Hello,

We are a start-up that drills test holes and small wells in gardens and on hillsides. Our mast is finished, but we have nothing to carry it. We need a self-propelled hydraulic wheeled platform that one person drives while walking beside it. Two crews should have theirs by spring; after that we expect 12 a year.

The mast with its tools weighs 250 kg, centred 600 mm ahead of its hinge and 150 mm above it. It travels lying down and must be raised upright under power, without running away past its balance point. Its base takes eight M10 bolts in two rows 400 mm apart, at pitches of 90, 98 and 90 mm. Feed and rotation need 30 L/min at 140 bar through four 3/8 couplers to ISO 7241-A.

Ready to travel, without its mast, the platform must pass a 1.2 m gate and fit 2.2 m of trailer bed. Keep it under 600 kg dry. We lift it by crane with the mast off. It should do 3.5 km/h, turn on the spot and climb 20° fully loaded.

For drilling it must stand off its tyres on a base of at least 800 x 1,500 mm, and reach 75 mm below the tyres on uneven ground. If the operator lets go, the engine stops or a hose bursts, nothing may roll or drop. It needs an emergency stop.

It lives outdoors, from -25 to 40 °C, and is repaired in the field with ordinary tools. There is 12 V on all our vehicles.

Parts and labour should stay near 15,000 dollars each. Our maker is a general engineering firm with milling, foundry contacts, welding, press brakes, turning, sawing, plastics moulders, laser cutting, tube bending, gear cutting, heat treatment, and the usual hydraulics and engine dealers.

Regards,
Operations

## Design

## What the hillside and the mast ask

I plan on 470 kg dry, 250 kg of mast and 80 kg of oil, fuel and hoses: 800 kg, or 7.85 kN.

- **Climbing 20°:** 7,850 x sin 20° = 2,685 N.
- **Turning on the spot:** on level ground a side needs no more than its tyres' grip, 0.7 x 3,925 = 2,750 N.
- **Standing on uneven ground:** two feet may carry everything, 3.9 kN each.
- **Raising the mast:** even with the table at its lowest stop, 6° past level, its centre would be 612 mm from the hinge, so 2,450 N x 0.612 m = 1,500 N m.

## Choices of layout

| Question | Option | What it means | Result |
|---|---|---|---|
| Travel | A motor in each wheel | 330 N m each, so four motors of at least 173 cm³ at 120 bar, with four brakes | Too dear |
| | Steered axle | Can't turn on the spot | Out |
| | One motor a side, chains to both wheels | Two motors, two brakes | Chosen |
| Standing | Jacks on the frame's corners | 550 mm across, 800 asked | Out |
| | Rigid outriggers | With the rear feet 987 mm apart, jacks and clamps stand outside the tyres on every trip | Out |
| | Legs that swing and lock | Wide at work, folded to travel | Chosen |
| Frame | Cast or pressed members | Patterns or dies for 12 a year | Out |
| | Welded tube | Saw, laser, tube bender and welder; no patterns | Chosen |

The price decides the first and last rows. The spring date speaks for the last one too: nothing waits for tooling.

## One motor, two chains, two wheels

Each 160 cm³ orbital motor gives 270 N m at 120 bar and 360 N m at the 160 bar relief. It drives 46-tooth wheel sprockets from 18 teeth, a ratio of 2.56. With 480 mm tyres:

- the slope needs 2,685 / 2 x 0.24 / 2.56 = 126 N m a motor;
- turning needs at most 2,750 x 0.24 / 2.56 = 258 N m;
- 110 rpm gives 43 rpm at the wheels, 3.9 km/h.

A spring-applied brake of 400 N m sits on each motor. Driving pressure frees it; without pressure it comes on.

If one wheel is unloaded, the other chain takes all the torque. Both rows of teeth are therefore on one hub, which covers all 40.5 mm of the motor's key. At 270 N m the flank pressure is 2 x 270,000 / (32 x 3 x 40.5) = 139 MPa. Two separate sprockets would each have only part of that length.

There are no idlers. Each stub axle slides in a slot of its beam, 4 mm in to close the chain and 12 mm out to tighten it, and four M10 bolts clamp it. Its bearing shoulder has an R1 fillet, as large as the bearing's corner allows.

## Legs that fold by hand

The jacks stand 245 mm from their pivots in front and 285 mm behind. Swung out 50°, the feet span 925 mm at the narrower end and 1,688 mm along. A 12 mm drop pin locks each leg at work, half way or folded.

The swing pin is the critical piece. At the rear, 3.9 kN x 285 / 195.5 mm puts 5.7 kN on the upper knuckle, 112 mm above the middle of the frame's. That bends the 24.9 mm pin by about 425 MPa. S355 would yield, so it is quenched and tempered 42CrMo4, which yields at about 750. The pull of the mast's feed comes on top and must be asked of the buyer.

## One cylinder design for jacks and mast

The mast cylinder sets the size. It pushes on a crank of 146 mm, with a lever of 100 mm at the lowest stop and 95 mm at the top. A 40 mm bore gives 15.1 kN at 120 bar, or 1,500 N m: nothing to spare. A 50 mm bore gives 23.6 kN and 2,350 N m.

The jacks need only 20 bar from that bore, but five alike cost less to make and stock than two kinds. The stroke of 320 mm takes the feet 88 mm below the tyres. In the mast cylinder a bar shortens it to 218 mm, which turns the table about 97°, to within a degree of upright. A 1 mm orifice in each of its ports meters the oil when the mast passes its balance point and pulls.

To travel, the mast lies on the table and on a roller above the engine, 1,360 mm ahead of the hinge.

## Oil, power and stopping

Two pump sections, 11 and 4 cm³ at 3,600 rpm, give 40 L/min for travel, tools and tilt and 14 L/min for the jacks. Both at relief need 15 cm³ x 16 MPa / 2π = 38 N m before losses; the 17 kW petrol V-twin gives 43. That leaves 5 for the pumps' losses, to be confirmed with the dealer before release.

HVLP 22 oil and a bypass valve past the filters serve cold starts. A fan cooler of 90 W/K removes 5 kW at 55 K. On a 40 °C day that means oil at 95 °C, too thin for pumps and motors. Hand levers work every hydraulic function, so there is no controller to buy or repair.

The stop button has two contacts. One cuts the key switch's feed. The other separates the run relay and fuel solenoid from the cooler's fan, which would otherwise feed them while it coasts.

## Pieces, materials and processes

| Family | Material | Process | What it asks of the shape |
|---|---|---|---|
| Main beams, posts, leg arms | S355 tube | Sawn, welded | Straight or slanted cuts, few sections |
| Shelves, guards, engine bearers | S235 tube | Sawn, welded | The same |
| Hoops, cage and hood bows | S235 | Draw-bent | One radius in each piece |
| Lugs and plates | S235, S355 | Laser-cut | Flat; pin bores reamed after welding |
| Hubs, stub axles | S355 | Turned | Hub seats bored after welding |
| Drive sprockets | 42CrMo4 | Turned, milled, hardened | Both rows cut in one set-up |
| Barrels, rods, glands | S355, C45, cast iron | Turned; barrels honed, rods ground | Threaded ends, so seals can be changed |
| Oil tank | S235 sheet, 4 mm | Laser-cut, folded | Two L-shaped shells, two ends |
| Hood | DC01 sheet, 2 mm | Laser-cut, creased | One crease a panel |
| Chain guards | S235 sheet, 2 mm | Laser-cut, folded | Two folds, the same piece on both sides |
| Jack pipes | Steel pipe, 10 x 1.5 mm | Sawn, bent | Bent to fit between their couplings |

Engine, pump, motors, valves, chains, wheels, bearings, cooler, filters, battery and fuel tank are bought.

## Hoses and wires

Suction is DN32, main lines DN12, working lines DN10 and brake lines DN6. The leg hoses have slack for the swing. From each leg's check valve to its jack the oil runs in steel pipe: if a hose burst there, the valve could not hold the jack. The wires between switches and engine run along the far top rail through two eyes.

## Building and servicing it

1. Weld and paint the frame.
2. Fit motors, axles, hubs and chains; slide the axles out to tighten, and bolt on the chain guards.
3. Lower in the table with its cylinder pinned on.
4. Slide in engine and pump, joined on the bench, from the front.
5. Fit cooler, oil tank, valves, battery, fuel tank, roller and hood.
6. Pin on the legs, mount the wheels, connect hoses, pipes and wires, fill and bleed.

The hood comes off whole with four bolts. Seventeen grease nipples serve the pivots.

## Check against the brief

- **Gate, 1.2 m:** met, about 1.05 m from tyre to stop button, legs folded.
- **Trailer, 2.2 m:** met, about 1.93 m, legs folded.
- **600 kg dry:** 476 kg estimated without hoses, the planned 470 and 6 for chain guards and lifting eyes; to be weighed.
- **3.5 km/h:** 3.9 calculated; to be tested.
- **One driver on foot:** met, both travel levers are on the far side, knobs about 1.2 m up.
- **20° and turning on the spot:** torque suffices, 126 and 258 N m against 360 at the relief; grip and stability to be tested.
- **Mast, 250 kg, raised upright:** the cylinder's torque and stroke suffice; strength under load and control past balance to be tested.
- **Mast bolts:** met, eight slots for M10 at 90, 98 and 90 mm, in rows 400 mm apart.
- **Tool supply:** four couplers, 40 L/min nominal, 160 bar relief; the pressure left at the couplers is to be tested.
- **Base 800 x 1,500 mm:** met, 925 x 1,688.
- **75 mm below the tyres:** met, 88.
- **Nothing rolls:** brakes 400 N m against 126; to be tested.
- **Nothing drops:** missed in part. Check valves hold every cylinder if a supply hose bursts, and steel pipes join the jacks to theirs. But short hoses lie between the mast cylinder and its valve. If one of those bursts, the orifice only slows the fall. That valve must move onto the barrel, piped like the jacks', and its room to swing be worked out.
- **Emergency stop, 12 V:** met at the console, where the button cuts ignition and fuel. The leg levers, on the other side, need a second one.
- **Crane lift:** the four M16 eyes suffice, bare machine only. The stiff frame can hang on two, 556 x 9.81 / 2 = 2.7 kN each. Pulled straight up, an M10 eye may carry only 2.3 kN, an M16 eye 6.9. Slings slanted to one hook would bear on the front hoop and the tower posts, so each platform needs a bought lifting frame for 1 t, not in the model yet, which keeps four slings upright, 1,347 x 550 mm apart. To be tested.
- **-25 to 40 °C:** missed at the hot end if 5 kW must go. The heat must be worked out and a larger cooler chosen; the rest is to be tested.
- **Field repair:** met only with a kit that isn't among the parts yet. Cylinder seals need a pin spanner and hub bearings a press, so each platform must come with an adjustable spanner with 5 mm pins, and a spare front and rear hub with bearings already pressed in.
- **Two by spring:** no tooling to wait for; delivery of the bought parts is to be confirmed.
- **15,000 dollars:** not costed; quotes must be gathered before release. Two travel motors, one cylinder design, sawn tube and hand levers serve it.

Bare chains can catch a hand or trouser leg. Between the tyres, a folded sheet-steel guard on each side covers them above, outside and below. Two bolts hold it to the guard rail. It reaches down to 155 mm above the ground, below the frame's 200, but the chains hang lower still at the wheel sprockets, to 117 mm. There, in the 76 mm between frame and tyre, chains and sprockets are open from above and below. Each guard also ends 30 mm short of the tyres at axle height and about 50 mm short at the upper chain, where a hand can still reach in from outside. All these openings need covers too, whose room beside the tyres and cost in ground clearance are to be worked out.

Two weak spots stay open. The leg pivots have no bushes or seals and depend on grease; their wear must be worked out, and bushes added if it is too fast. After a stop by the key, the coasting fan can keep the engine alight for about a second; its wire needs a diode.

The model that follows still has the mast cylinder's short hoses, the open wheel sprockets, the gaps at the chain guards' ends, the small cooler, a single stop button and no diode for the fan. It can't be released until all six are put right and the lifting frame and repair kit are added.

design.py (build123d, millimetres) builds the pieces and their assembly, and ends with product, the parts list, where each made piece names the folder of its shop programs. Its other words: bodies: what moves as one, the first standing still; joins: how the copies of a body hold; joints: a tree, each at 0 in the pose drawn; stops: copies that meet at the end of a range; loops: pins that close a linkage; couples: gears, screws, belts and cables; rolls: how it runs on the floor; cables: drawn only; order: each copy with the way it comes from, and how far; show: about six seconds of the product at work; along: threaded on before the wire is fixed; carries: the load of its use; yearly: how many are made in a year; spec: the ratings, loads, sizes and flows of such a product; drives: what moves each axis; tools: tool points with their payload; tolerances: datums, sizes and fits that matter, by piece. Part 1 of 6:

FILE: design.py
"""Self-propelled hydraulic wheeled platform: a skid-steered carrier for a drilling mast, on four jack legs.

+x is the engine end (front), -y the oil tank's side (near). Pairs are numbered near, far;
corners front near, front far, rear near, rear far.
"""

import math
from collections import namedtuple
from functools import cache

from build123d import *


X, Y, Z = Vector(1, 0, 0), Vector(0, 1, 0), Vector(0, 0, 1)
NEAR, FAR, FRONT, REAR = -1, 1, 1, -1
SIDES = (NEAR, FAR)
CORNERS = [(end, side) for end in (FRONT, REAR) for side in SIDES]

# A length of stock along z; start and end are the (mitre, bevel) of its two cuts.
Sawn = namedtuple("Sawn", "section length start end holes", defaults=((0, 0), (0, 0), ()))
# A drilled hole; with a pitch it is tapped, and d is the thread's size.
Bore = namedtuple("Bore", "at along d depth pitch blind", defaults=(0, False))
# A round piece about z: (diameter, z) corners outside and inside, grooves (diameter, from, to) and threads.
Turned = namedtuple("Turned", "skin inside grooves recesses threads holes", defaults=((),) * 5)
Thread = namedtuple("Thread", "male d pitch start end")
# A port's thread, and the spanner size of what goes into it.
Port = namedtuple("Port", "name d pitch depth flats")
# A hose's outside, and the bore and bend radius of its ends.
Hose = namedtuple("Hose", "name d bore bend")


def sin(degrees):
    return math.sin(math.radians(degrees))


def cos(degrees):
    return math.cos(math.radians(degrees))


def slope(rise, run):
    return math.degrees(math.atan2(rise, run))


def polar(radius, degrees):
    return radius * cos(degrees), radius * sin(degrees)


def box_tube(w, h, wall):
    return {"type": "box", "w": w, "h": h, "wall": wall, "r": wall + 1}


def round_tube(d, wall):
    return {"type": "tube", "d": d, "wall": wall}


def round_bar(d):
    return {"type": "round", "d": d}


def steps(*rows, edge=1.0, hollow=False):
    """The corners of a row of (diameter, length) steps from z = 0 up, with each free edge chamfered."""
    way, z, corners = -1 if hollow else 1, 0, []
    for k, (d, length) in enumerate(rows):
        drops = [way * (d - rows[n][0]) / 2 if 0 <= n < len(rows) else 3 * edge for n in (k - 1, k + 1)]
        below, above = (min(edge, drop / 3) if drop > 0.9 else 0 for drop in drops)
        corners += [(d - 2 * way * below, z), (d, z + below)] if below else [(d, z)]
        z += length
        corners += [(d, z - above), (d - 2 * way * above, z)] if above else [(d, z)]
    return corners


def down(points, d, thickness, pitch=0):
    """Holes straight through a plate that lies on z = 0."""
    return [Bore((x, y, thickness), (0, 0, -1), d, thickness, pitch) for x, y in points]


def port_hole(port, spot, along):
    return Bore(tuple(spot), tuple(along), port.d, port.depth, port.pitch)


def four(x, y):
    return [(i * x, j * y) for i in (-1, 1) for j in (-1, 1)]


def slanted(run, first, last):
    """The length of a strut along run, and the (mitre, bevel) of its ends on faces with these normals."""
    plane = Plane((0, 0, 0), x_dir=Z.cross(run), z_dir=run)
    angles = [tuple(math.degrees(math.atan(-n.dot(axis) / n.dot(plane.z_dir))) for axis in (plane.x_dir, plane.y_dir)) for n in (first, last)]
    return run.length, *angles


# ---------------------------------------------------------------- standard faces
PITCH = {6: 1, 8: 1.25, 10: 1.5, 12: 1.75, 16: 2}
CLEAR = {6: 6.6, 8: 9, 10: 11, 12: 13.5}
FINE = 1.5
G1_4, G3_8, G1_2 = Port("G1/4", 13.16, 1.337, 12, 19), Port("G3/8", 16.66, 1.337, 12, 22), Port("G1/2", 20.96, 1.814, 14, 27)  # ISO 228
G1, G1_1_4 = Port("G1", 33.25, 2.309, 18, 41), Port("G1 1/4", 41.91, 2.309, 20, 50)  # ISO 228
DN6, DN10, DN12 = Hose("DN6", 12, 4, 9), Hose("DN10", 16, 7.2, 11), Hose("DN12", 20, 9.8, 14)  # SAE 100R17, 210 bar: they bend to R50, R65 and R90
DN32 = Hose("DN32", 44, 26, 26)  # SAE 100R4 suction hose
JACK_PIPE, JACK_PIPE_WALL = 10, 1.5  # steel pipe between each jack and its check valve
PANEL_THREAD, PANEL_HOLE, PANEL_NUT = 22, 22.5, 8  # M22 x 1.5: couplers, breather, bypass valve, key switch and stop button
NIPPLE = 8  # grease nipples DIN 71412, M8
THIN, PLATE, RIB, THICK = 4, 8, 10, 12  # plate thicknesses
FACED = THICK - 1  # a thick plate that is faced after welding
AXLE_SLEEVE_HOLE, SLEEVE_HOLE, ARM_SLEEVE_HOLE = 16, 14, 12  # for the sleeves that keep M10, M8 and M6 screws from crushing a tube

# ---------------------------------------------------------------- frame
AXLE_X, AXLE_Z, WHEEL_Y = 485, 240, 415
SIDE_Y, RAIL, POST = 250, 40, 60
RAIL_Y, INNER_Y = SIDE_Y - RAIL / 2, SIDE_Y - RAIL
BEAM_HEIGHT = 80
BELLY_Z, BEAM_TOP = AXLE_Z - BEAM_HEIGHT / 2, AXLE_Z + BEAM_HEIGHT / 2
MIDDLE_Z, TOP_Z = 415, 936  # the centres of the side rails
MIDDLE_TOP, RAIL_TOP = MIDDLE_Z + RAIL / 2, TOP_Z + RAIL / 2
TOWER_X, TOWER_Y, TAIL_X, TAIL_Y = -600, SIDE_Y - POST / 2, -755, 90
HEAD_Z, HEAD_THICK, HEAD_NOTCH = 990, 6, (-655, 60)
HEAD_TOP = HEAD_Z + HEAD_THICK
HOOP_X, HOOP_Z, HOOP_BEND = 615, 1040, 60
MIDDLE_HOOP_X, MIDDLE_HOOP_Z = 128, 1028
RAIL_START, RAIL_END = TOWER_X + POST / 2, HOOP_X - RAIL / 2
SHORT_POST_X, MOTOR_GAP = 135, 55
CROSS_BEAM_X = (-385, 385, HOOP_X)
RAIL_TUBE, BEAM_TUBE, POST_TUBE = box_tube(RAIL, RAIL, 3), box_tube(RAIL, BEAM_HEIGHT, 4), box_tube(POST, POST, 4)
BRACE_TUBE = box_tube(RAIL, POST, 3)
AXLE_SHANK, AXLE_SPIGOT = 44, 40
AXLE_TAIL = 12  # the spigot stands out behind its plate, for a 10 mm fillet weld all round
# Each axle slides in a slot of its beam, clamped between two plates: 4 in to close the chain and 12 out to tighten it, two links in all
AXLE_TRAVEL, AXLE_SLOT_X = 16, AXLE_X + 4
AXLE_PLATE, AXLE_CLAMP, AXLE_BOLTS = (144, BEAM_HEIGHT), 6, four(50, 22)
BRACE_ANGLE, BRACE_Y = 40, 223
BRACE_RUN = Vector(-cos(BRACE_ANGLE), sin(BRACE_ANGLE), 0) * ((BRACE_Y - TAIL_Y - POST / 2) / sin(BRACE_ANGLE))
GUARD, GUARD_X, GUARD_Y, GUARD_Z = 25, (-225, 250), 310, 378
GUARD_TUBE = box_tube(GUARD, GUARD, 2)
CHAIN_GUARD_LENGTH, CHAIN_GUARD_DEPTH, CHAIN_GUARD_Z, CHAIN_GUARD_BOLTS = 430, 70, (155, 394), (-180, 180)  # ends short of the tyres
SHELF_X, SHELF_Y, SHELF_Z, SHELF_TIE_X = (-425, 165), (-300, -150), 550, (-400, 72)
STAY_RUN = Vector(RAIL_END - GUARD_X[1], 78, 242)
SHORT_STAY_RUN = Vector(SHELF_TIE_X[0] + RAIL / 2 - GUARD_X[0], 74, 124)
HANDLE_X, HANDLE_Z, HANDLE_TUBE, HANDLE_BEND = (-362, -100), 1000, 20, 40

# ---------------------------------------------------------------- wheels and chain drive
TYRE_D, TYRE_WIDTH, LUGS, LUG_HEIGHT, LUG_WIDTH = 480, 178, 15, 13, 28
RIM_SEAT, RIM_LIP, RIM_WIDTH, RIM_WALL, RIM_DISC = 202, 222, 150, 3, 4  # 8 inch rim
STUD_CIRCLE = 110  # 4 x 110 wheel pattern
STUDS = [polar(STUD_CIRCLE / 2, a) for a in range(0, 360, 90)]
STUD_ANGLE = {FRONT: 22, REAR: 15}
CHAIN_PITCH, ROLLER_D, CHAIN_INSIDE, CHAIN_PLATE, CHAIN_HEIGHT, LINKS = 15.875, 10.16, 6.35, 2, 14, 94  # 520 roller chain
DRIVE_TEETH, WHEEL_TEETH, TOOTH_WIDTH, TOOTH_SEAT, TOOTH_HEIGHT = 18, 46, 5.8, 5.2, 4  # teeth to ISO 606
TOOTH_RELIEF, TOOTH_TAPER = 1.6, 7  # off each side of a tooth's tip, and how far down: it leads the chain's plates on
MOTOR_Z = 280
MOTOR_PILOT, MOTOR_BOLTS, MOTOR_SHAFT = 82.5, 106.4, 32  # SAE A two-bolt flange
MOTOR_KEY, MOTOR_KEY_TOP = 10, 19  # DIN 6885 key 10 x 8
MOTOR_LENGTH, MOTOR_BODY, MOTOR_SHOULDER, MOTOR_SHAFT_END = 200, 94, 12, 55
MOTOR_FLANGE, BRAKE_D, BRAKE_Z = 18, 104, (-112, -66)
DRIVE_HUB, CHAIN_SPACING = 60, 22
DRIVE_ROWS, DRIVE_WIDTH, DRIVE_FILLET = (0, CHAIN_SPACING), 2 * CHAIN_SPACING, 3  # two rows of teeth on one hub, filleted between them
CHAIN_Y = {end: SIDE_Y + MOTOR_SHOULDER + n * CHAIN_SPACING - TOOTH_WIDTH / 2 for n, end in enumerate((FRONT, REAR), 1)}
END_WASHER = 38
INNER_BEARING, OUTER_BEARING = (35, 62, 14), (25, 52, 18)  # 6007 and double-row 4205 to ISO 15
BEARING_CORNER = 1  # of both bearings' bores, ISO 582, and so the fillet at the axle's shoulder
INNER_BEARING_Y, OUTER_BEARING_Y, AXLE_START, HUB_START = 271, 367, INNER_Y - THICK, 264
HUB_D, HUB_NOSE, HUB_NOSE_LENGTH, HUB_MOUTH, HUB_FLANGE = 75, 65, 22, 42, 140
HUB_WAIST = 79  # between the flanges, which stop on its shoulders
CIRCLIP_GROOVE, CIRCLIP_WIDTH, CIRCLIP_THICK = 65, 2.15, 2  # DIN 472 for a 62 bore
AXLE_WASHER, AXLE_THREAD = (16.5, 32, 6), 32
SEAT_PRESS, SEAT_BAND = 0.025, "JS7"  # together N7, for outer rings that turn under the load
AXLE_NUT_Y = OUTER_BEARING_Y + OUTER_BEARING[2]
SPACER_LENGTH = OUTER_BEARING_Y - INNER_BEARING_Y - INNER_BEARING[2]

# ---------------------------------------------------------------- legs
PIVOT_X, PIVOT_Y = {FRONT: 665, REAR: -682}, 275
REACH = {FRONT: 245, REAR: 285}
SWUNG = 50  # degrees out from the machine's length, where the legs work
STOWED = {FRONT: -15, REAR: -40}
OVERTRAVEL = 2  # past the first and last lock hole to the pegs
SWING_PIN, SWING_BORE, KNUCKLE, KNUCKLE_FLAT = 24.9, 25, 45, 16.5
INDEX_Z, INDEX_RADIUS = 358, 45
INDEX_TOP = INDEX_Z + THICK
LOWER_KNUCKLE, FRAME_KNUCKLE, UPPER_KNUCKLE = (INDEX_TOP, 479), (480, 535), (575, 665)
HINGE_LUG_Z = (484, 519)
ARM_WIDTH, UPPER_ARM_Z, LOWER_ARM_Z, LOWER_ARM_RISE = 30, 620, 424, 90
UPRIGHT_TUBE, UPRIGHT_Z, UPRIGHT_BACK = box_tube(25, 50, 4), (350, 768), 58
EYE_Z, EYE_PIN, EYE_PIN_LENGTH = 745, 24.8, 102
EYE_GROOVE, EYE_SCREW = (20, 9), 16  # a set screw in the jack's eye stands in a groove of the pin
CLAMP_Z, CLAMP_WIDTH, CLAMP_HEIGHT, CLAMP_BOLTS, CLAMP_GAP = 405, 116, 100, four(47, 30), 3
STRAP, STRAP_BEND, STRAP_LEG = 3, 4, 4
LOCK_BOSS, LOCK_BOSS_LENGTH, LOCK_PIN, LOCK_BORE, LOCK_TAIL = 20, 40, 12, 12.5, 14
LOCK_RADIUS = (KNUCKLE + LOCK_BOSS) / 2
PEG, PEG_LENGTH, PEG_RADIUS = 16, 30, 36
CHECK_VALVE, CHECK_VALVE_Z, CHECK_VALVE_S = (64, 36, 42), 636, {FRONT: 96, REAR: 104}
CHECK_SCREWS, CHECK_SCREW_Z = (-12, 12), 645
FOOT_D = {FRONT: 115, REAR: 95}
JACK_OUT = {FRONT: 0, REAR: 60}

# ---------------------------------------------------------------- cylinders; z runs up from the rod's end to the eye's centre at 0
BARREL_D, BORE_D, ROD_D, ROD_GROUND, STROKE = 60, 50, 30, 29.9, 320
EYE_D, EYE_WIDTH, EYE_FLAT, EYE_BORE = 52, 36, 24, 25
BARREL_TOP, BARREL_LENGTH = -42, 438
BARREL_END = BARREL_TOP - BARREL_LENGTH
PORT_Z, PORT_HOLE, BOSS_D, BOSS_LENGTH = (-66, -436), 12, 25, 24
PISTON_TOP, PISTON_LENGTH = -76, 32
GLAND_THREAD, GLAND_THREAD_LENGTH, GLAND_FLANGE = 54, 16, 10  # M54 x 1.5
ROD_SHOULDER, ROD_THREAD, SOCKET_SPIGOT, SOCKET_LENGTH = -493, 16, 24, 20
ROD_END = ROD_SHOULDER - SOCKET_LENGTH
PISTON_THREAD, PISTON_LAND, ROD_RING_GROOVE = 18, (22, 8), (18.7, 2.2, 4.85)  # the piston's seat on the rod, with an O-ring
ORIFICE = 1  # in each piston-side port, and the tilt cylinder's rod-side port too: about 40 mm/s, also when the mast is past centre and pulls
PISTON_SEAL, GUIDE_RING = (42, 6, 12), (47, 17, 27)  # grooves for seal and guide strip
GLAND_RING, ROD_SEAL, WIPER = (45.2, 34, 38), (37, 12, 17.5), (38, 2, 7)  # grooves for O-ring (ISO 3601), rod seal and wiper
WIPER_COLLAR, WIPER_LIP = 36, 3  # the wiper snaps in behind this collar, and its lip stands out through it
PORT_RELIEF = (51, 8, 1.5)  # diameter, half width and ramp: the piston's seal passes the rod-side port untouched
CLOSED = EYE_FLAT - ROD_END  # between the pins of the tilt cylinder

# ---------------------------------------------------------------- mast table and roller
TABLE_PIVOT, TABLE_DROOP = Vector(-745, 0, 1040), 6
TABLE_X, TABLE_WIDTH, TABLE_UNDER, TABLE_CRANK = (-142, 210), 440, 44, 146
TABLE_SLOTS, TABLE_SLOT_Y = (-105, -15, 83, 173), 200  # for the mast's M10 bolts
MAST_KG, MAST_CENTRE = 250, (600, 0, 150)  # from the table's pivot; to travel, the mast lies on table and roller
RIB_Y, CLEVIS_Y, RIB_PLAY, LUG_RADIUS, CRANK_RADIUS = 107.5, 24, 1.5, 30, 26
TABLE_LUG_Y, INNER_LUG_Y = (y + RIB_PLAY + (RIB + THICK) / 2 for y in (RIB_Y, CLEVIS_Y))
PIN, PIN_BORE = 24.9, 25
ROD_PIN = TABLE_PIVOT + Vector(cos(TABLE_DROOP), 0, -sin(TABLE_DROOP)) * TABLE_CRANK
TILT_ANGLE, TILT_OUT = 49, 102  # the rod stays this far out with the table down
TILT_WAY = Vector(-cos(TILT_ANGLE), 0, sin(TILT_ANGLE))
TILT_BASE = ROD_PIN - TILT_WAY * (CLOSED + TILT_OUT)
TABLE_PIN_LENGTH, CLEVIS_PIN_LENGTH = 2 * TABLE_LUG_Y + THICK, 2 * CLEVIS_Y + RIB
ROLLER_Z, ROLLER, ROLLER_LENGTH, ROLLER_LUG_Y, ROLLER_INSIDE = 1108, 40, 304, 162, 24
ROLLER_PIN, ROLLER_BORE, BUSH, BUSH_PRESS = 19.9, 20, (26, 20, 32, 3), 0.04
ROLLER_SPAN = 2 * ROLLER_LUG_Y + THICK

# ---------------------------------------------------------------- engine and pump; x runs forward from the engine's mounting face
ENGINE = Vector(505, 0, 490)
BEARER_Y, BEARER_X = 140, (CROSS_BEAM_X[1] - RAIL / 2, 740)
ENGINE_PLATE_X, ENGINE_PLATE_Z = (510, 740), BEAM_TOP + POST
ENGINE_FEET = [(x, y) for x in (45, 175) for y in (-90, 90)]
ENGINE_BOLTS = [polar(165 / 2, a) for a in range(45, 360, 90)]  # SAE J609 face, 4 x M10 on 165
ENGINE_PILOT, CRANK_D, CRANK_KEY, CRANK_LENGTH = 100, 25, 8, 68
VEE, MUFFLER, MUFFLER_D, MUFFLER_LENGTH = 38, Vector(-85, 0, 265), 150, 380
BELL_LENGTH, BELL_D, BELL_WALL = 130, 120, 5
BELL_FLANGE, BELL_WINDOW, BELL_WINDOW_ANGLE = (156, 176), (60, 64), 45
BELL_GROOVE, BELL_GROOVE_DEPTH, CENTRING_D = 6, 2, 68  # the tube stands in a groove of each flange; the coupling passes the pump flange's bore
PUMP_PILOT, PUMP_SHAFT, PUMP_KEY, PUMP_DROP = 36.5, 18, 6, 15.5  # European group 2 flange
PUMP_BOLTS = [(y, z - PUMP_DROP) for y, z in four(35.75, 48)]
PUMP_FLANGE, PUMP_LENGTH, PUMP_WIDTH, PUMP_PORT_X, PUMP_SECOND_X = 19, 175, 84, -46, -145
COUPLING_D, COUPLING_HUB, PUMP_HUB, COUPLING_GAP = 65, 35, 28, 20  # size 28 jaw coupling

# ---------------------------------------------------------------- oil tank
TANK_X, TANK_Y, TANK_Z, TANK_BEND = (-425, 160), (-320, -45), (SHELF_Z + RAIL / 2, 797), 4
TANK_LENGTH, TANK_DEPTH, TANK_HEIGHT = (high - low for low, high in (TANK_X, TANK_Y, TANK_Z))
TANK_ORIGIN = Vector(TANK_X[0], TANK_Y[0], TANK_Z[0])  # the places below are measured from this corner
FILTERS, FILTER_BOWL, FILTER_BOLTS, FILTER_PORT = [(251, 138), (422, 138)], 66, 112, Vector(0, -50, 30)
FILTER_TUBE = 193  # ends under the lowest oil level
BREATHER, BYPASS, DRAIN = (110, 60), (60, 190), (170, 122)
SIGHT_X, SIGHT_Z, SIGHT_BOLTS = 521, 98, 127  # standard 127 sight gauge
OUTLET, BAFFLE_X, BAFFLE_Y, BAFFLE_HEIGHT = (375, 228), (120, 520), 185, 140  # the outlet is in the floor
TAB_WIDTH, TAB_HEIGHT, TAB_BOLTS = 100, 33, (-28, 28)
PIPE_D, PIPE_WALL, PIPE_BEND, PIPE_X, PIPE_Y = 33.7, 3.2, 55, 98, -280  # the return pipes, DN25 to EN 10255; their corner, from the machine's middle
PIPE_JOINTS, PIPE_GAP, HOSE_SLEEVE, CLIP_PITCH = (192, 200), 6, (42, 80), 58  # a sleeve lies this far along each pipe from the corner

# ---------------------------------------------------------------- valves and console
SPOOL_PITCH, BANK_END, BANK_DEPTH, BANK_HEIGHT, BANK_ROWS = 35, 22, 56, 101, (51, 17)  # P40 monoblock
CARRY_OVER_END = 32  # the ends of the far banks, which have their ports underneath
LEVER_PIVOT, LEVER_OUT, LEVER_THROW, KNOB = Vector(0, -36, 128), 50, 12, 42
LEVER_SHORT, LEVER_LONG = 174, 204
LEG_BANK, LEG_PLATE_Z = Vector(362, -SIDE_Y - RIB, 880), (890, 982)
CONSOLE_Y, CONSOLE_Z, CONSOLE_EDGE = 400, (890, 1005), (968, 997)
CONSOLE_X, CHEEK_X, PANEL_X, PANEL_THICK = (-662, -316), (-562, -383), (-575, -379), 6
FAR_BANK_Z, TRAVEL_BANK_X, TOOL_BANK_X, TILT_BANK_Y = 900, -590, -388, 322
GAUGE = (-491, 85)
SWITCH_X, SWITCH_Y, SWITCH_Z, SWITCH_WIDTH, STOP_Z, KEY_Z = -489, 510, (884, 995), 56, 958, 906  # on a bracket, proud of the valves
SWITCH_KEY = (3.2, 13)  # the notch of IEC 60947-5-1 that keeps a switch from turning
COUPLERS, COUPLER_PLATE = [(-537, 893), (-482, 893), (-440, 893), (-537, 845)], (-416, 820)
CUSHION, CUSHION_Y, CUSHION_Z, CUSHION_PORTS = (86, 40, 130), 130, 398, (-26, -60)  # the travel motors' over-centre, relief and brake valves
HEADER_Y, HEADER_Z, HEADER_HOLE = INNER_Y - RAIL / 2, 880, 16
HEADER_X, HEADER_PORTS = (-295, -THIN), (-270, -216, -163, -94, -30)  # gathers the oil for the cooler
FILTER_HEADER_X, FILTER_HEADER_PORTS = (0, 144), (57, 118)  # and this one for the filters
COOLER, COOLER_AT, COOLER_FAN = (250, 45, 260), Vector(-28, 65, MIDDLE_TOP + RIB), 170  # behind the oil tank
COOLER_FOOT, COOLER_FEET_X, COOLER_FEET_Y = 3, (-100, 100), (-16, 61)
TILT_CHECK_X, TILT_CHECK_DROP = -380, 14
WIRE_EYE_X, WIRE_EYE_Y, WIRE_EYE_Z, GROMMET = (-250, 140), 272, 888, (16, 22, 30)  # bore, hole and flange
FERRULE, STRAIGHT = 36, 60  # hose ends
FAN = [(-122, -115), (-115, -90), (-55, -50), (4, 2)]  # how the elbows of the leg bank point: upper, lower

# ---------------------------------------------------------------- battery, fuel tank, cage and hood
BATTERY, BATTERY_AT, TRAY_Y, TRAY_LIP = (187, 127, 203), (256, 190), 164, 22  # JIS B19 case
BATTERY_RODS, BATTERY_POSTS = (-68, 68), (-66, 66)
SHIELD, SHIELD_BEND, FUEL_SHIELD_X, FUEL_SHIELD_Z = 2, 3, (320, 510), (893, 935)  # heat shields round the muffler, with air on both sides
BATTERY_SHIELD_Z, BATTERY_SHIELD_ROOF = (447, 688), 45
TAIL_PIPE_D, MUFFLER_STUB, TAIL_PIPE = 30, 18, 85  # the exhaust ends outside the frame
CAGE_X, CAGE_Y, CAGE_Z, CAGE_TUBE, CAGE_BEND, CAGE_BOLTS = (150, 588), 240, 1040, 20, 30, (189, 549)
CAGE_SHEET, CAGE_BAND_Y, CAGE_WINDOW, CAGE_FOOT = 2, 180, (10, 8, 30), 36
CAGE_LENGTH, CAGE_MID = CAGE_X[1] - CAGE_X[0], sum(CAGE_X) / 2
FUEL_FLANGE, FUEL_TANK, FUEL_TANK_Z = 2, (394, 408, 106), 922
CAGE_BASE = RAIL_TOP + FUEL_FLANGE + PLATE
BOW, BOW_Y, BOW_Z, HOOD_BOLT_Z = 16, 225, (220, 1032), (330, 860)
HOOD_X, HOOD_SHEET, HOOD_BEND = HOOP_X + RAIL / 2 + BOW, 2, 3
HOOD_REAR_Y, HOOD_CROWN_Y, HOOD_SHOULDER, HOOD_NOSE_X = 230, 170, Vector(848, -147, 955), 892
HOOD_MOUTH = [(110, 735), (110, 450), (45, 270)]  # half width and height of the opening for the recoil starter
HOOD_WINDOW = [(22, 880), (22, 600), (205, 640), (205, 672)]  # along the side panel, and height
HOOD_TRIM, HOOD_TRIM_D, HOOD_SILL, HOOD_HINGE = ((30, 555), (256, 256)), 16, 262, 330
NOSE_BAR, NOSE_BAR_Z, NOSE_EAR_Y, NOSE_EAR_BASE, NOSE_EAR_OUT = 20, 660, 124, 110, 30


# ================================================================ features
def at(origin, z=Z, x=None):
    """The place whose own z, and x, point these ways."""
    return Plane(origin, x_dir=x, z_dir=z).location


def rod(start, end, d, mode=Mode.ADD):
    run = Vector(end) - Vector(start)
    with Locations(at(start, run)):
        Cylinder(d / 2, run.length, align=(Align.CENTER, Align.CENTER, Align.MIN), mode=mode)


def block(xs, ys, zs, radius=0, along=Axis.Z, mode=Mode.ADD):
    """A box between these limits, rounded along one axis or, with along=None, all over."""
    solid = Solid.make_box(xs[1] - xs[0], ys[1] - ys[0], zs[1] - zs[0], Plane((xs[0], ys[0], zs[0])))
    if radius:
        solid = solid.fillet(radius, solid.edges().filter_by(along) if along else solid.edges())
    add(solid, mode=mode)


def hexagon(flats, low, high, mode=Mode.ADD):
    with BuildSketch(Plane.XY.offset(low)) as section:
        RegularPolygon(flats / 2, 6, major_radius=False)
    extrude(section.sketch, amount=high - low, mode=mode)


def tap_drill(d, pitch):
    """The stock drill for a thread."""
    return round(d - pitch, 1) if d - pitch <= 13 else math.ceil(2 * (d - pitch)) / 2


def drill(holes):
    for hole in holes:
        start, way = Vector(hole.at), Vector(hole.along)
        rod(start, start + way * hole.depth, hole.d, Mode.SUBTRACT)
        if hole.blind:
            core = tap_drill(hole.d, hole.pitch) if hole.pitch else hole.d
            floor = start + way * (hole.depth + 3 * hole.pitch)
            rod(start, floor, core, Mode.SUBTRACT)
            add(Solid.make_cone(core / 2, 0, 0.3 * core, Plane(floor, z_dir=way)), mode=Mode.SUBTRACT)


def spin(corners, mode=Mode.ADD, plane=Plane.XZ):
    """Revolves an outline of (diameter, height) corners."""
    with BuildSketch(plane) as outline:
        Polygon(*[(d / 2, z) for d, z in corners], align=None)
    revolve(outline.sketch, Axis(plane.origin, plane.y_dir), mode=mode)


def band(inner, outer, low, high):
    return [(inner, low), (outer, low), (outer, high), (inner, high)]


def section_of(stock):
    with BuildSketch() as section:
        if stock["type"] in ("round", "tube"):
            Circle(stock["d"] / 2)
            if "wall" in stock:
                Circle(stock["d"] / 2 - stock["wall"], mode=Mode.SUBTRACT)
        elif stock["type"] == "rect":
            Rectangle(stock["w"], stock["h"])
        else:
            RectangleRounded(stock["w"], stock["h"], stock["r"])
            RectangleRounded(stock["w"] - 2 * stock["wall"], stock["h"] - 2 * stock["wall"], stock["r"] - stock["wall"], mode=Mode.SUBTRACT)
    return section.sketch


def sawn(cut, flat=None):
    """A length of stock, with its holes, and a flat this far from its axis if one is milled on."""
    spare = 100
    with BuildPart() as piece:
        extrude(Pos(0, 0, -spare) * section_of(cut.section), amount=cut.length + 2 * spare)
        for z, (mitre, bevel), keep in ((0, cut.start, Keep.TOP), (cut.length, cut.end, Keep.BOTTOM)):
            split(bisect_by=Plane((0, 0, z), z_dir=(-sin(mitre) / cos(mitre), -sin(bevel) / cos(bevel), 1)), keep=keep)
        drill(cut.holes)
        if flat:
            split(bisect_by=Plane.YZ.offset(flat), keep=Keep.BOTTOM)
    return piece.part


def turned(shape, flat=None):
    length = shape.skin[-1][1]
    with BuildPart() as piece:
        spin([*shape.skin, *(shape.inside[::-1] or [(0, length), (0, 0)])])
        for d, low, high in shape.grooves:
            spin(band(d, 2 * d, low, high), Mode.SUBTRACT)
        for d, low, high in shape.recesses:
            spin(band(0, d, low, high), Mode.SUBTRACT)
        if flat:
            split(bisect_by=Plane.YZ.offset(flat), keep=Keep.BOTTOM)
        drill(shape.holes)
    return piece.part


def plate(outline, thickness, holes=()):
    with BuildPart() as piece:
        extrude(outline.sketch, amount=thickness, dir=Z)
        drill(holes)
    return piece.part


def cut_circles(points, d):
    with Locations(*points):
        Circle(d / 2, mode=Mode.SUBTRACT)


def panel(xs, ys, thickness, holes=(), radius=3):
    """A rectangular plate between these limits."""
    with BuildSketch() as outline:
        with Locations((sum(xs) / 2, sum(ys) / 2)):
            RectangleRounded(xs[1] - xs[0], ys[1] - ys[0], radius)
    return plate(outline, thickness, holes)


def ring(inner, outer, height):
    with BuildPart() as piece:
        spin(band(inner, outer, 0, height))
    return piece.part


def tangent(point, radius, turn):
    """Where a line from the point touches a circle about the origin; turn = 1 lies anticlockwise of the point."""
    return polar(radius, slope(point[1], point[0]) + turn * math.degrees(math.acos(radius / math.hypot(*point))))


def lug(left, right, radius):
    """A round head about the origin on a foot between two points below it."""
    Circle(radius)
    Polygon(left, right, tangent(right, radius, 1), tangent(left, radius, -1), align=None)


def bow(stock, half, height, radius):
    """A U of stock that stands on z = 0 with its legs at x = +-half; sizes are on its centre line."""
    with BuildPart() as piece:
        with BuildLine(Plane.XZ) as path:
            FilletPolyline((-half, 0), (-half, height), (half, height), (half, 0), radius=radius)
        sweep(Pos(-half, 0, 0) * section_of(stock), path.line)
    return piece.part


def allowance(angle, radius, thickness):
    """The flat length of a bend, and its k."""
    k = 0.38 if radius <= thickness else 0.43 if radius <= 3 * thickness else 0.5
    return math.radians(abs(angle)) * (radius + k * thickness), k


def folded(blank, thickness, bends):
    """Sheet that lies on z = 0 for x < 0 and is bent about lines along y. Bends: (x where it starts in the blank, angle, inside radius)."""
    with BuildPart() as piece:
        place, start = Location(), -2000
        for x, angle, radius in [*bends, (2000, 0, 0)]:
            land = blank & Pos((start + x) / 2, 0) * Face.make_rect(x - start, 4000)
            flange = extrude(land, amount=thickness, dir=Z, mode=Mode.PRIVATE)
            add(place * flange)
            if angle:
                hinge = Vector(x, 0, thickness + radius if angle > 0 else -radius)
                for edge in flange.faces().filter_by(Axis.X).group_by(Axis.X)[-1]:
                    add(place * Solid.revolve(edge, abs(angle), Axis(hinge, Y * -math.copysign(1, angle))))
                start = x + allowance(angle, radius, thickness)[0]
                place = place * Pos(hinge) * Rot(0, -angle, 0) * Pos(-hinge) * Pos(x - start, 0, 0)
    return piece.part


# ================================================================ standard parts
HEX_HEAD = {6: (10, 4), 8: (13, 5.3), 10: (16, 6.4), 12: (18, 7.5)}  # across flats, height
NUT = {8: (13, 6.8), 10: (16, 8.4), 12: (18, 10.8), 16: (24, 14.8)}
CAP_HEAD = {6: (10, 5), 8: (13, 6), 10: (16, 8)}  # diameter, key
WASHER = 2  # for M10


def chamfered_hexagon(flats, height):
    edge = 0.062 * flats
    hexagon(flats, 0, height)
    spin([(0, 0), (flats, 0), (flats + 2.5 * edge, edge), (flats + 2.5 * edge, height - edge), (flats, height), (0, height)], Mode.INTERSECT)


def shank(d, length):
    spin([(0, -length), (d - 1.2, -length), (d, 0.6 - length), (d, 0), (0, 0)])


@cache
def make_hex_bolt(d, length):
    with BuildPart() as bolt:
        chamfered_hexagon(*HEX_HEAD[d])
        shank(d, length)
    return bolt.part


@cache
def make_cap_screw(d, length):
    head, key = CAP_HEAD[d]
    with BuildPart() as screw:
        spin([(0, 0), (head, 0), (head, 0.9 * d), (head - 0.18 * d, d), (0, d)])
        hexagon(key, 0.45 * d, d, Mode.SUBTRACT)
        shank(d, length)
    return screw.part


@cache
def make_set_screw(d, length):
    with BuildPart() as screw:
        shank(d, length)
        hexagon(d / 2, -0.6 * d, 0, Mode.SUBTRACT)
    return screw.part


def make_washer():
    return ring(10.5, 20, WASHER)


def make_grease_nipple():
    with BuildPart() as nipple:
        shank(NIPPLE, 5.5)
        hexagon(9, 0, 3)
        spin([(0, 3), (6, 3), (4.5, 6), (6.5, 7.5), (6.5, 8.3), (4, 10), (0, 10)])
    return nipple.part


def grease_hole(d, bore, z):
    """From -y through the wall of a round piece."""
    return Bore((0, -d / 2, z), (0, 1, 0), NIPPLE, (d - bore) / 2 + 1, PITCH[NIPPLE])


@cache
def make_o_ring(bore, cord):
    with BuildPart() as seal:
        Torus((bore + cord) / 2, cord / 2)
    return seal.part


@cache
def make_nut(d, locking=False):
    flats, height = NUT[d]
    with BuildPart() as nut:
        chamfered_hexagon(flats, height)
        if locking:
            spin([(0, height), (0.94 * flats, height), (0.8 * flats, height + 0.3 * d), (0, height + 0.3 * d)])
        rod((0, 0, 0), (0, 0, 2 * height), d, Mode.SUBTRACT)
    return nut.part


def raceways(bore, outside):
    """Where a sealed bearing's inner ring ends and its outer ring, with the seals, begins."""
    land = bore + 0.32 * (outside - bore)
    return land, land + 0.2


@cache
def make_inner_ring(bore, outside, width):
    land = raceways(bore, outside)[0]
    with BuildPart() as race:
        spin([(land, 0), *steps((bore, width), edge=BEARING_CORNER, hollow=True), (land, width)])
    return race.part


@cache
def make_outer_ring(bore, outside, width):
    lip, land = raceways(bore, outside)[1], outside - 0.3 * (outside - bore)
    with BuildPart() as race:
        spin([(lip, 0.3), (land, 0.3), (land, 0), *steps((outside, width), edge=0.6), (land, width), (land, width - 0.3), (lip, width - 0.3)])
    return race.part


# ================================================================ frame: sawn tube and laser-cut plate, MIG welded
def across(d, spots, width=RAIL):
    """Holes through a tube along its x, at these (y, z)."""
    return [Bore((width / 2, y, z), (-1, 0, 0), d, width) for y, z in spots]


def beam(length, slot):
    return Sawn(BEAM_TUBE, length, holes=across(AXLE_SLEEVE_HOLE, [(y, slot + z) for z, y in AXLE_BOLTS]))


REAR_SLOT, FRONT_SLOT = -AXLE_SLOT_X - RAIL_START, AXLE_SLOT_X - MOTOR_GAP
REAR_BEAM, FRONT_BEAM = beam(-MOTOR_GAP - RAIL_START, REAR_SLOT), beam(RAIL_END - MOTOR_GAP, FRONT_SLOT)
BEAM_BRIDGE = Sawn({"type": "rect", "w": 16, "h": 10}, 2 * MOTOR_GAP)  # narrow, to let a spanner up to the motor's lower nut
CROSS_BEAM = Sawn(BEAM_TUBE, 2 * INNER_Y)
TOWER_POST = Sawn(POST_TUBE, HEAD_Z - BELLY_Z)
TAIL_TIE = Sawn(POST_TUBE, 2 * TAIL_Y - POST)
TAIL_BRACE = Sawn(BRACE_TUBE, *slanted(BRACE_RUN, X, Y))
SHORT_POST = Sawn(RAIL_TUBE, MIDDLE_Z - RAIL / 2 - BEAM_TOP)
MIDDLE_RAIL = Sawn(RAIL_TUBE, RAIL_END - RAIL_START)
TOP_RAIL = MIDDLE_RAIL._replace(holes=[Bore((0, RAIL / 2, x - RAIL_START), (0, -1, 0), SLEEVE_HOLE, RAIL) for x in CAGE_BOLTS])
FAR_POST = Sawn(RAIL_TUBE, TOP_Z - MIDDLE_Z - RAIL)
CROSS_TUBE = Sawn(RAIL_TUBE, 2 * INNER_Y)
CUSHION_BOLTS = (-11, 11)
VALVE_CROSS_TUBE = CROSS_TUBE._replace(holes=across(SLEEVE_HOLE, [(0, INNER_Y + side * CUSHION_Y + y) for side in SIDES for y in CUSHION_BOLTS]))
TILT_BEAM = Sawn(box_tube(POST, POST, 6), 2 * INNER_Y)
STUB_TUBE = Sawn(RAIL_TUBE, SHELF_Z - MIDDLE_Z - RAIL)
SHELF_RAIL = Sawn(RAIL_TUBE, SHELF_X[1] - SHELF_X[0])
SHELF_SPAN = SHELF_Y[1] - SHELF_Y[0] - RAIL
SHELF_TIE = Sawn(RAIL_TUBE, SHELF_SPAN, holes=across(SLEEVE_HOLE, [(0, SHELF_SPAN / 2 + y) for y in TAB_BOLTS]))
GUARD_RAIL = Sawn(GUARD_TUBE, GUARD_X[1] - GUARD_X[0], holes=across(SLEEVE_HOLE, [(0, x - GUARD_X[0]) for x in CHAIN_GUARD_BOLTS], GUARD))
GUARD_BOSS = Sawn(round_bar(SLEEVE_HOLE), GUARD + 5, holes=down([(0, 0)], 8, GUARD + 5, PITCH[8]))  # stands out 5, to keep the chain guard off the motor shaft's end screw
GUARD_STUB = Sawn(GUARD_TUBE, GUARD_Y - GUARD / 2 - SIDE_Y)
STAY = Sawn(GUARD_TUBE, *slanted(STAY_RUN, X, X))
SHORT_STAY = Sawn(GUARD_TUBE, *slanted(SHORT_STAY_RUN, X, X))
RETURN_HEADER, FILTER_HEADER = (
    Sawn(BRACE_TUBE, end - start, holes=[Bore((0, -POST / 2, x - start), (0, 1, 0), HEADER_HOLE, BRACE_TUBE["wall"]) for x in ports])
    for (start, end), ports in ((HEADER_X, HEADER_PORTS), (FILTER_HEADER_X, FILTER_HEADER_PORTS))
)
FILTER_HEADER.holes.append(Bore((-RAIL / 2, 0, PIPE_X - FILTER_HEADER_X[0]), (1, 0, 0), 25, BRACE_TUBE["wall"]))
ENGINE_BEARER = Sawn(BRACE_TUBE, BEARER_X[1] - BEARER_X[0])
RAIL_SLEEVE, ARM_SLEEVE = Sawn(round_tube(SLEEVE_HOLE, 2.5), RAIL), Sawn(round_tube(ARM_SLEEVE_HOLE, 2.5), ARM_WIDTH)
AXLE_SLEEVE = Sawn(round_tube(AXLE_SLEEVE_HOLE, 2.5), RAIL)


def make_rail_sleeve():
    return sawn(RAIL_SLEEVE)


def make_arm_sleeve():
    return sawn(ARM_SLEEVE)


def make_axle_sleeve():
    return sawn(AXLE_SLEEVE)


def make_filter_header():
    return sawn(FILTER_HEADER)


def make_return_header():
    return sawn(RETURN_HEADER)


def make_header_cap():
    return panel((-RAIL / 2, RAIL / 2), (-POST / 2, POST / 2), THIN, radius=BRACE_TUBE["r"])


def slotted(cut, slot):
    with BuildPart() as piece:
        add(sawn(cut))
        with BuildSketch(Plane.YZ) as opening:
            with Locations((0, slot)):
                SlotCenterToCenter(AXLE_TRAVEL, AXLE_SHANK, rotation=90)
        extrude(opening.sketch, amount=RAIL, both=True, mode=Mode.SUBTRACT)
    return piece.part


def make_rear_beam():
    return slotted(REAR_BEAM, REAR_SLOT)


def make_front_beam():
    return slotted(FRONT_BEAM, FRONT_SLOT)


def make_beam_bridge():
    return sawn(BEAM_BRIDGE)


def make_cross_beam():
    return sawn(CROSS_BEAM)


def make_tower_post():
    return sawn(TOWER_POST)


def make_tail_tie():
    return sawn(TAIL_TIE)


def make_tail_brace():
    return sawn(TAIL_BRACE)


def make_short_post():
    return sawn(SHORT_POST)


def make_middle_rail():
    return sawn(MIDDLE_RAIL)


def make_top_rail():
    return sawn(TOP_RAIL)


def make_far_post():
    return sawn(FAR_POST)


def make_cross_tube():
    return sawn(CROSS_TUBE)


def make_valve_cross_tube():
    return sawn(VALVE_CROSS_TUBE)


def make_tilt_beam():
    return sawn(TILT_BEAM)


def make_stub_tube():
    return sawn(STUB_TUBE)


def make_shelf_rail():
    return sawn(SHELF_RAIL)


def make_shelf_tie():
    return sawn(SHELF_TIE)


def make_guard_rail():
    return sawn(GUARD_RAIL)


def make_guard_stub():
    return sawn(GUARD_STUB)


def make_guard_boss():
    return sawn(GUARD_BOSS)


def make_stay():
    return sawn(STAY)


def make_short_stay():
    return sawn(SHORT_STAY)


def make_engine_bearer():
    return sawn(ENGINE_BEARER)


# Bent pieces: stock, half span, height and bend radius.
FRONT_HOOP = (box_tube(RAIL, RAIL, 4), RAIL_Y, HOOP_Z - BELLY_Z, HOOP_BEND)
FRONT_HOOP_HOLES = [Bore((side * BOW_Y, RAIL / 2, z - BELLY_Z), (0, -1, 0), SLEEVE_HOLE, RAIL) for side in SIDES for z in HOOD_BOLT_Z]
MIDDLE_HOOP = (RAIL_TUBE, RAIL_Y, MIDDLE_HOOP_Z - RAIL_TOP, HOOP_BEND)
HANDLE_FOOT = TOP_Z - RAIL / 2 + 2
GRAB_HANDLE = (round_bar(HANDLE_TUBE), (HANDLE_X[1] - HANDLE_X[0]) / 2, HANDLE_Z - HANDLE_FOOT, HANDLE_BEND)


def make_front_hoop():
    with BuildPart() as hoop:
        add(bow(*FRONT_HOOP))
        drill(FRONT_HOOP_HOLES)
    return hoop.part


def make_middle_hoop():
    return bow(*MIDDLE_HOOP)


def make_grab_handle():
    return bow(*GRAB_HANDLE)


MOTOR_BOLT_SPOTS = [(0, way * MOTOR_BOLTS / 2) for way in (-1, 1)]


def make_motor_plate():
    """Splices the two beams of a side, and pilots the travel motor."""
    low, high, half = BELLY_Z + 6 - MOTOR_Z, BEAM_TOP - 8 - MOTOR_Z, 108
    with BuildSketch() as outline:
        with Locations((0, (low + high) / 2)):
            RectangleRounded(2 * half, high - low, 8)
        SlotOverall(144, 116, rotation=90)
        Circle(MOTOR_PILOT / 2 + 0.15, mode=Mode.SUBTRACT)
    return plate(outline, PLATE, MOTOR_PLATE_HOLES)


MOTOR_PLATE_HOLES = down(MOTOR_BOLT_SPOTS, CLEAR[12], PLATE)


def make_head_plate():
    """Caps the four posts of the tower; the tilt cylinder's rod passes through its notch."""
    half = [(RAIL_START, HEAD_NOTCH[1]), (RAIL_START, SIDE_Y), (TOWER_X - POST / 2, SIDE_Y), (TAIL_X - POST / 2, TAIL_Y + POST / 2)]
    with BuildSketch() as outline:
        Polygon(HEAD_NOTCH, *half, *[(x, -y) for x, y in (*half[::-1], HEAD_NOTCH)], align=None)
        fillet(outline.vertices(), 6)
    return plate(outline, HEAD_THICK)


TABLE_LUG_HOLES, TILT_LUG_HOLES = down([(0, 0)], PIN_BORE, THICK), down([(0, 0)], PIN_BORE, RIB)
ROLLER_LUG_HOLES = down([(0, 0)], ROLLER_BORE, THICK)


def make_table_lug():
    foot = HEAD_TOP - TABLE_PIVOT.Z
    with BuildSketch() as outline:
        lug((-26, foot), (55, foot), LUG_RADIUS)
    return plate(outline, THICK, TABLE_LUG_HOLES)


def make_tilt_lug():
    """Stands on the tilt beam and reaches down its rear face."""
    rear, front, top = -SHORT_POST_X - POST / 2 - TILT_BASE.X, -SHORT_POST_X + POST / 2 - 8 - TILT_BASE.X, MIDDLE_TOP - TILT_BASE.Z
    with BuildSketch() as outline:
        lug((rear - 20, top), (front, top), LUG_RADIUS)
        Polygon((rear - 20, top), (rear - 10, top - 50), (rear, top - 50), (rear, top), align=None)
    return plate(outline, RIB, TILT_LUG_HOLES)


def make_roller_lug():
    foot = HOOP_Z + RAIL / 2 - ROLLER_Z
    with BuildSketch() as outline:
        Circle(ROLLER / 2 + 6)
        Polygon((-16, foot), (16, foot), (20, -15), (-20, -15), align=None)
    return plate(outline, THICK, ROLLER_LUG_HOLES)


def make_engine_plate():
    with BuildSketch() as outline:
        with Locations((sum(ENGINE_PLATE_X) / 2 - ENGINE.X, 0)):
            RectangleRounded(ENGINE_PLATE_X[1] - ENGINE_PLATE_X[0], 2 * BEARER_Y + 16, 8)
        cut_circles(ENGINE_FEET, CLEAR[10])
    return plate(outline, RIB)


COUPLER_PLATE_HOLES = down([(x - RAIL_START, z - TOP_Z) for x, z in COUPLERS], PANEL_HOLE, PLATE)


def make_coupler_plate():
    return panel((0, COUPLER_PLATE[0] - RAIL_START), (COUPLER_PLATE[1] - TOP_Z, -RAIL / 2), PLATE, COUPLER_PLATE_HOLES)


def bank_half(spools):
    return spools * SPOOL_PITCH / 2 + (BANK_END if spools == 4 else CARRY_OVER_END)


def bank_bolts(spools):
    """(x, z) of the two bolts through a valve bank."""
    return [(way * (bank_half(spools) - 9), 88 if spools == 4 else 50) for way in (-1, 1)]


LEG_VALVE_PLATE_HOLES = down(bank_bolts(4), 8, RIB, PITCH[8])


def make_leg_valve_plate():
    return panel((-bank_half(4) - 4, bank_half(4) + 4), [z - LEG_BANK.Z for z in LEG_PLATE_Z], RIB, LEG_VALVE_PLATE_HOLES)


CHEEK_HOLES = down([(TILT_BANK_Y - SIDE_Y + y, FAR_BANK_Z - TOP_Z + z) for y, z in bank_bolts(1)], 8, RIB, PITCH[8])
CONSOLE_OUT = CONSOLE_Y - SIDE_Y
PANEL_SLOPE = slope(CONSOLE_EDGE[1] - CONSOLE_EDGE[0], CONSOLE_OUT)
PANEL_HOLES = down([(GAUGE[0] - PANEL_X[0], GAUGE[1])], G1_4.d, PANEL_THICK, G1_4.pitch)
CONSOLE_PLATE_HOLES = down([(x - SWITCH_X + dx, FAR_BANK_Z - TOP_Z + z) for x in (TRAVEL_BANK_X, TOOL_BANK_X) for dx, z in bank_bolts(2)], 8, RIB, PITCH[8])


def make_console_cheek():
    corners = [(0, TOP_Z - RAIL / 2), (CONSOLE_OUT, CONSOLE_Z[0] + 8), (CONSOLE_OUT, CONSOLE_EDGE[1]), (0, CONSOLE_EDGE[0])]
    with BuildSketch() as outline:
        Polygon(*[(y, z - TOP_Z) for y, z in corners], align=None)
    return plate(outline, RIB, CHEEK_HOLES)


def make_console_panel():
    return panel((0, PANEL_X[1] - PANEL_X[0]), (2, CONSOLE_OUT / cos(PANEL_SLOPE)), PANEL_THICK, PANEL_HOLES)


def make_console_plate():
    return panel([x - SWITCH_X for x in CONSOLE_X], [z - TOP_Z for z in CONSOLE_Z], RIB, CONSOLE_PLATE_HOLES, 8)


def make_check_valve_tab():
    """Hangs under the far top rail, for the tilt cylinder's check valve."""
    with BuildSketch() as outline:
        Rectangle(56, 26, align=(Align.CENTER, Align.MAX))
        fillet(outline.vertices().group_by(Axis.Y)[0], 5)
        cut_circles([(x, -TILT_CHECK_DROP) for x in CHECK_SCREWS], CLEAR[6])
    return plate(outline, THIN)


def make_wire_eye():
    """Carries the wires along the far top rail; the origin is its hole."""
    half = WIRE_EYE_Y - SIDE_Y
    with BuildSketch() as outline:
        Circle(half)
        Polygon((half, 0), (8 - half, TOP_Z + 14 - WIRE_EYE_Z), (-half, TOP_Z + 14 - WIRE_EYE_Z), (-half, 0), align=None)
        Circle(GROMMET[1] / 2, mode=Mode.SUBTRACT)
    return plate(outline, THIN)

def make_grommet():
    bore, hole, flange = GROMMET
    with BuildPart() as grommet:
        spin([(bore, -3), (hole - 1, -3), (hole + 2, 0), (hole, 0), (hole, THIN), (flange, THIN), (flange - 3, THIN + 2.5), (bore, THIN + 2.5)])
    return grommet.part


TRAY_BEND = 4
TRAY_HALF = BATTERY[0] / 2 - 1.5 - TRAY_BEND
TRAY_ALLOWANCE = allowance(90, TRAY_BEND, THIN)[0]
TRAY_BENDS = [(0, 90, TRAY_BEND), (TRAY_ALLOWANCE + 2 * TRAY_HALF, 90, TRAY_BEND)]


def battery_tray_blank():
    length = 2 * (TRAY_LIP + TRAY_ALLOWANCE + TRAY_HALF)
    with BuildSketch() as blank:
        with Locations((length / 2 - TRAY_LIP, 0)):
            RectangleRounded(length, TRAY_Y, 5)
        cut_circles([(length / 2 - TRAY_LIP, y) for y in BATTERY_RODS], CLEAR[8])
    return blank.sketch


def make_battery_tray():
    return folded(battery_tray_blank(), THIN, TRAY_BENDS)


def strip(before, after, width):
    """A blank that reaches so far to each side of where its first bend starts."""
    with BuildSketch() as blank:
        with Locations(((after - before) / 2, 0)):
            RectangleRounded(before + after, width, 5)
    return blank.sketch


BRACKET_CORNER = TRAY_BEND + THIN
BRACKET_Z, BRACKET_BENDS = SWITCH_Z[1] - BRACKET_CORNER, TRAY_BENDS[:1]


def switch_bracket_blank():
    face, arm = BRACKET_Z - SWITCH_Z[0], SWITCH_Y - BRACKET_CORNER - CONSOLE_Y - RIB
    with BuildSketch() as blank:
        with Locations((-face, 0)):
            Rectangle(face + TRAY_ALLOWANCE + arm, SWITCH_WIDTH, align=(Align.MIN, Align.CENTER))
        fillet(blank.vertices().group_by(Axis.X)[0], 10)
        with Locations(*[(z - BRACKET_Z, 0) for z in (STOP_Z, KEY_Z)]):
            Circle(PANEL_HOLE / 2, mode=Mode.SUBTRACT)
            Rectangle(SWITCH_KEY[1], SWITCH_KEY[0], align=(Align.MIN, Align.CENTER), mode=Mode.SUBTRACT)
    return blank.sketch


def make_switch_bracket():
    return folded(switch_bracket_blank(), THIN, BRACKET_BENDS)


SHIELD_CORNER, SHIELD_ALLOWANCE = SHIELD_BEND + SHIELD, allowance(90, SHIELD_BEND, SHIELD)[0]
FUEL_SHIELD_LIP, FUEL_SHIELD_FLOOR = FUEL_SHIELD_Z[1] - FUEL_SHIELD_Z[0] - SHIELD_CORNER, 2 * (INNER_Y - SHIELD_CORNER)
FUEL_SHIELD_BENDS = [(0, 90, SHIELD_BEND), (SHIELD_ALLOWANCE + FUEL_SHIELD_FLOOR, 90, SHIELD_BEND)]
BATTERY_SHIELD_BENDS = [(0, 45, SHIELD_BEND)]


def fuel_shield_blank():
    return strip(FUEL_SHIELD_LIP, 2 * SHIELD_ALLOWANCE + FUEL_SHIELD_FLOOR + FUEL_SHIELD_LIP, FUEL_SHIELD_X[1] - FUEL_SHIELD_X[0])


def battery_shield_blank():
    return strip(BATTERY_SHIELD_Z[1] - BATTERY_SHIELD_Z[0], BATTERY_SHIELD_ROOF, BATTERY[1])


def make_fuel_heat_shield():
    return folded(fuel_shield_blank(), SHIELD, FUEL_SHIELD_BENDS)


def make_battery_heat_shield():
    return folded(battery_shield_blank(), SHIELD, BATTERY_SHIELD_BENDS)


CHAIN_GUARD_WALL = CHAIN_GUARD_Z[1] - CHAIN_GUARD_Z[0] - 2 * SHIELD_CORNER
CHAIN_GUARD_BENDS = [(0, 90, SHIELD_BEND), (SHIELD_ALLOWANCE + CHAIN_GUARD_WALL, 90, SHIELD_BEND)]
CHAIN_GUARD_HOLES = [Bore((SHIELD_CORNER, x, CHAIN_GUARD_Z[1] - GUARD_Z), (-1, 0, 0), CLEAR[8], SHIELD) for x in CHAIN_GUARD_BOLTS]


def chain_guard_blank():
    return strip(CHAIN_GUARD_DEPTH, 2 * SHIELD_ALLOWANCE + CHAIN_GUARD_WALL + CHAIN_GUARD_DEPTH, CHAIN_GUARD_LENGTH)


def make_chain_guard():
    """Covers the chains between the tyres from above, outside and below."""
    with BuildPart() as guard:
        add(folded(chain_guard_blank(), SHIELD, CHAIN_GUARD_BENDS))
        drill(CHAIN_GUARD_HOLES)
    return guard.part


COOLER_PAD_HOLES = down([(0, y) for y in COOLER_FEET_Y], 8, RIB, PITCH[8])
COOLER_PAD = (-15, 15), (COOLER_FEET_Y[0] - 13, COOLER_FEET_Y[1] + 13)


def make_cooler_pad():
    return panel(*COOLER_PAD, RIB, COOLER_PAD_HOLES)


# The plates of a leg's hinge: x points away from the machine's middle, y outboard, and the origin is the pivot.
POST_FACE = SIDE_Y - PIVOT_Y
POST_END = {FRONT: RAIL_END + 4 - PIVOT_X[FRONT], REAR: PIVOT_X[REAR] - RAIL_START + 6}
LOCK_ANGLE = SWUNG + 90
INDEX_PIN_HOLE, INDEX_HOLE = 16.5, 13
HEEL = (16, 34)  # an index plate reaches round a corner of its post and is welded to both faces
HEEL_X = {FRONT: RAIL_END - HEEL[0] - PIVOT_X[FRONT], REAR: PIVOT_X[REAR] - TOWER_X + POST / 2}


def peg_spots(end):
    """The lock boss meets the first peg when the leg is out, the lower arm the second when it is stowed."""
    boss = math.degrees(math.acos((LOCK_RADIUS**2 + PEG_RADIUS**2 - ((LOCK_BOSS + PEG) / 2) ** 2) / (2 * LOCK_RADIUS * PEG_RADIUS)))
    arm = math.degrees(math.asin((ARM_WIDTH + PEG) / 2 / PEG_RADIUS))
    return polar(PEG_RADIUS, LOCK_ANGLE + boss + OVERTRAVEL), polar(PEG_RADIUS, STOWED[end] - arm - OVERTRAVEL)


def index_plate(end):
    corner = (min(POST_END[end], HEEL_X[end]), 0)
    with BuildSketch() as outline:
        Circle(INDEX_RADIUS)
        Polygon((corner[0], POST_FACE), (-PEG / 2, POST_FACE), tangent(corner, INDEX_RADIUS, -1), corner, align=None)
        with Locations((-PEG / 2, POST_FACE)):
            Rectangle(2 * INDEX_RADIUS, INDEX_RADIUS, align=(Align.MAX, Align.MAX), mode=Mode.SUBTRACT)
        with Locations((0, math.floor(peg_spots(end)[1][1]) - PEG / 2 - 2)):
            Rectangle(2 * INDEX_RADIUS, INDEX_RADIUS, align=(Align.CENTER, Align.MAX), mode=Mode.SUBTRACT)
        with Locations((HEEL_X[end], POST_FACE)):
            Rectangle(*HEEL, align=(Align.MIN, Align.MAX))
    return plate(outline, THICK, index_holes(end))


def index_holes(end):
    """The swing pin's hole, in line with the knuckle, and from it the lock pin's: working, half way and stowed."""
    locks = [polar(LOCK_RADIUS, a + 90) for a in (SWUNG, (SWUNG + STOWED[end]) / 2, STOWED[end])]
    return down([(0, 0)], INDEX_PIN_HOLE, THICK) + down(locks, INDEX_HOLE, THICK)


def make_front_index_plate():
    return index_plate(FRONT)


def make_rear_index_plate():
    return index_plate(REAR)


def hinge_lug(end):
    with BuildSketch() as outline:
        Polygon((POST_END[end], POST_FACE), (-12, POST_FACE), (-12, 8), (-36, 8), (-46, 16), (-56, 16), (POST_END[end], 0), align=None)
        Circle(KNUCKLE / 2, mode=Mode.SUBTRACT)
    return plate(outline, THICK)


def make_front_hinge_lug():
    return hinge_lug(FRONT)


def make_rear_hinge_lug():
    return hinge_lug(REAR)


def sleeve(d, bore, heights):
    length = heights[1] - heights[0]
    return Sawn(round_bar(d), length, holes=down([(0, 0)], bore, length))


def knuckle(heights):
    cut = sleeve(KNUCKLE, SWING_BORE, heights)
    return cut._replace(holes=[*cut.holes, grease_hole(KNUCKLE, SWING_BORE, cut.length / 2)])


FRAME_SLEEVE = knuckle(FRAME_KNUCKLE)
STOP_PEG = Sawn(round_bar(PEG), PEG_LENGTH)


def make_frame_knuckle():
    return sawn(FRAME_SLEEVE)


def make_stop_peg():
    return sawn(STOP_PEG)


# ================================================================ wheels and chain drive
AXLE_BACK = AXLE_START - AXLE_TAIL
AXLE_SHOULDER = INNER_BEARING_Y - AXLE_BACK
AXLE_SEAT_END = AXLE_NUT_Y - 1 - AXLE_BACK
AXLE_LENGTH = AXLE_SEAT_END + AXLE_THREAD
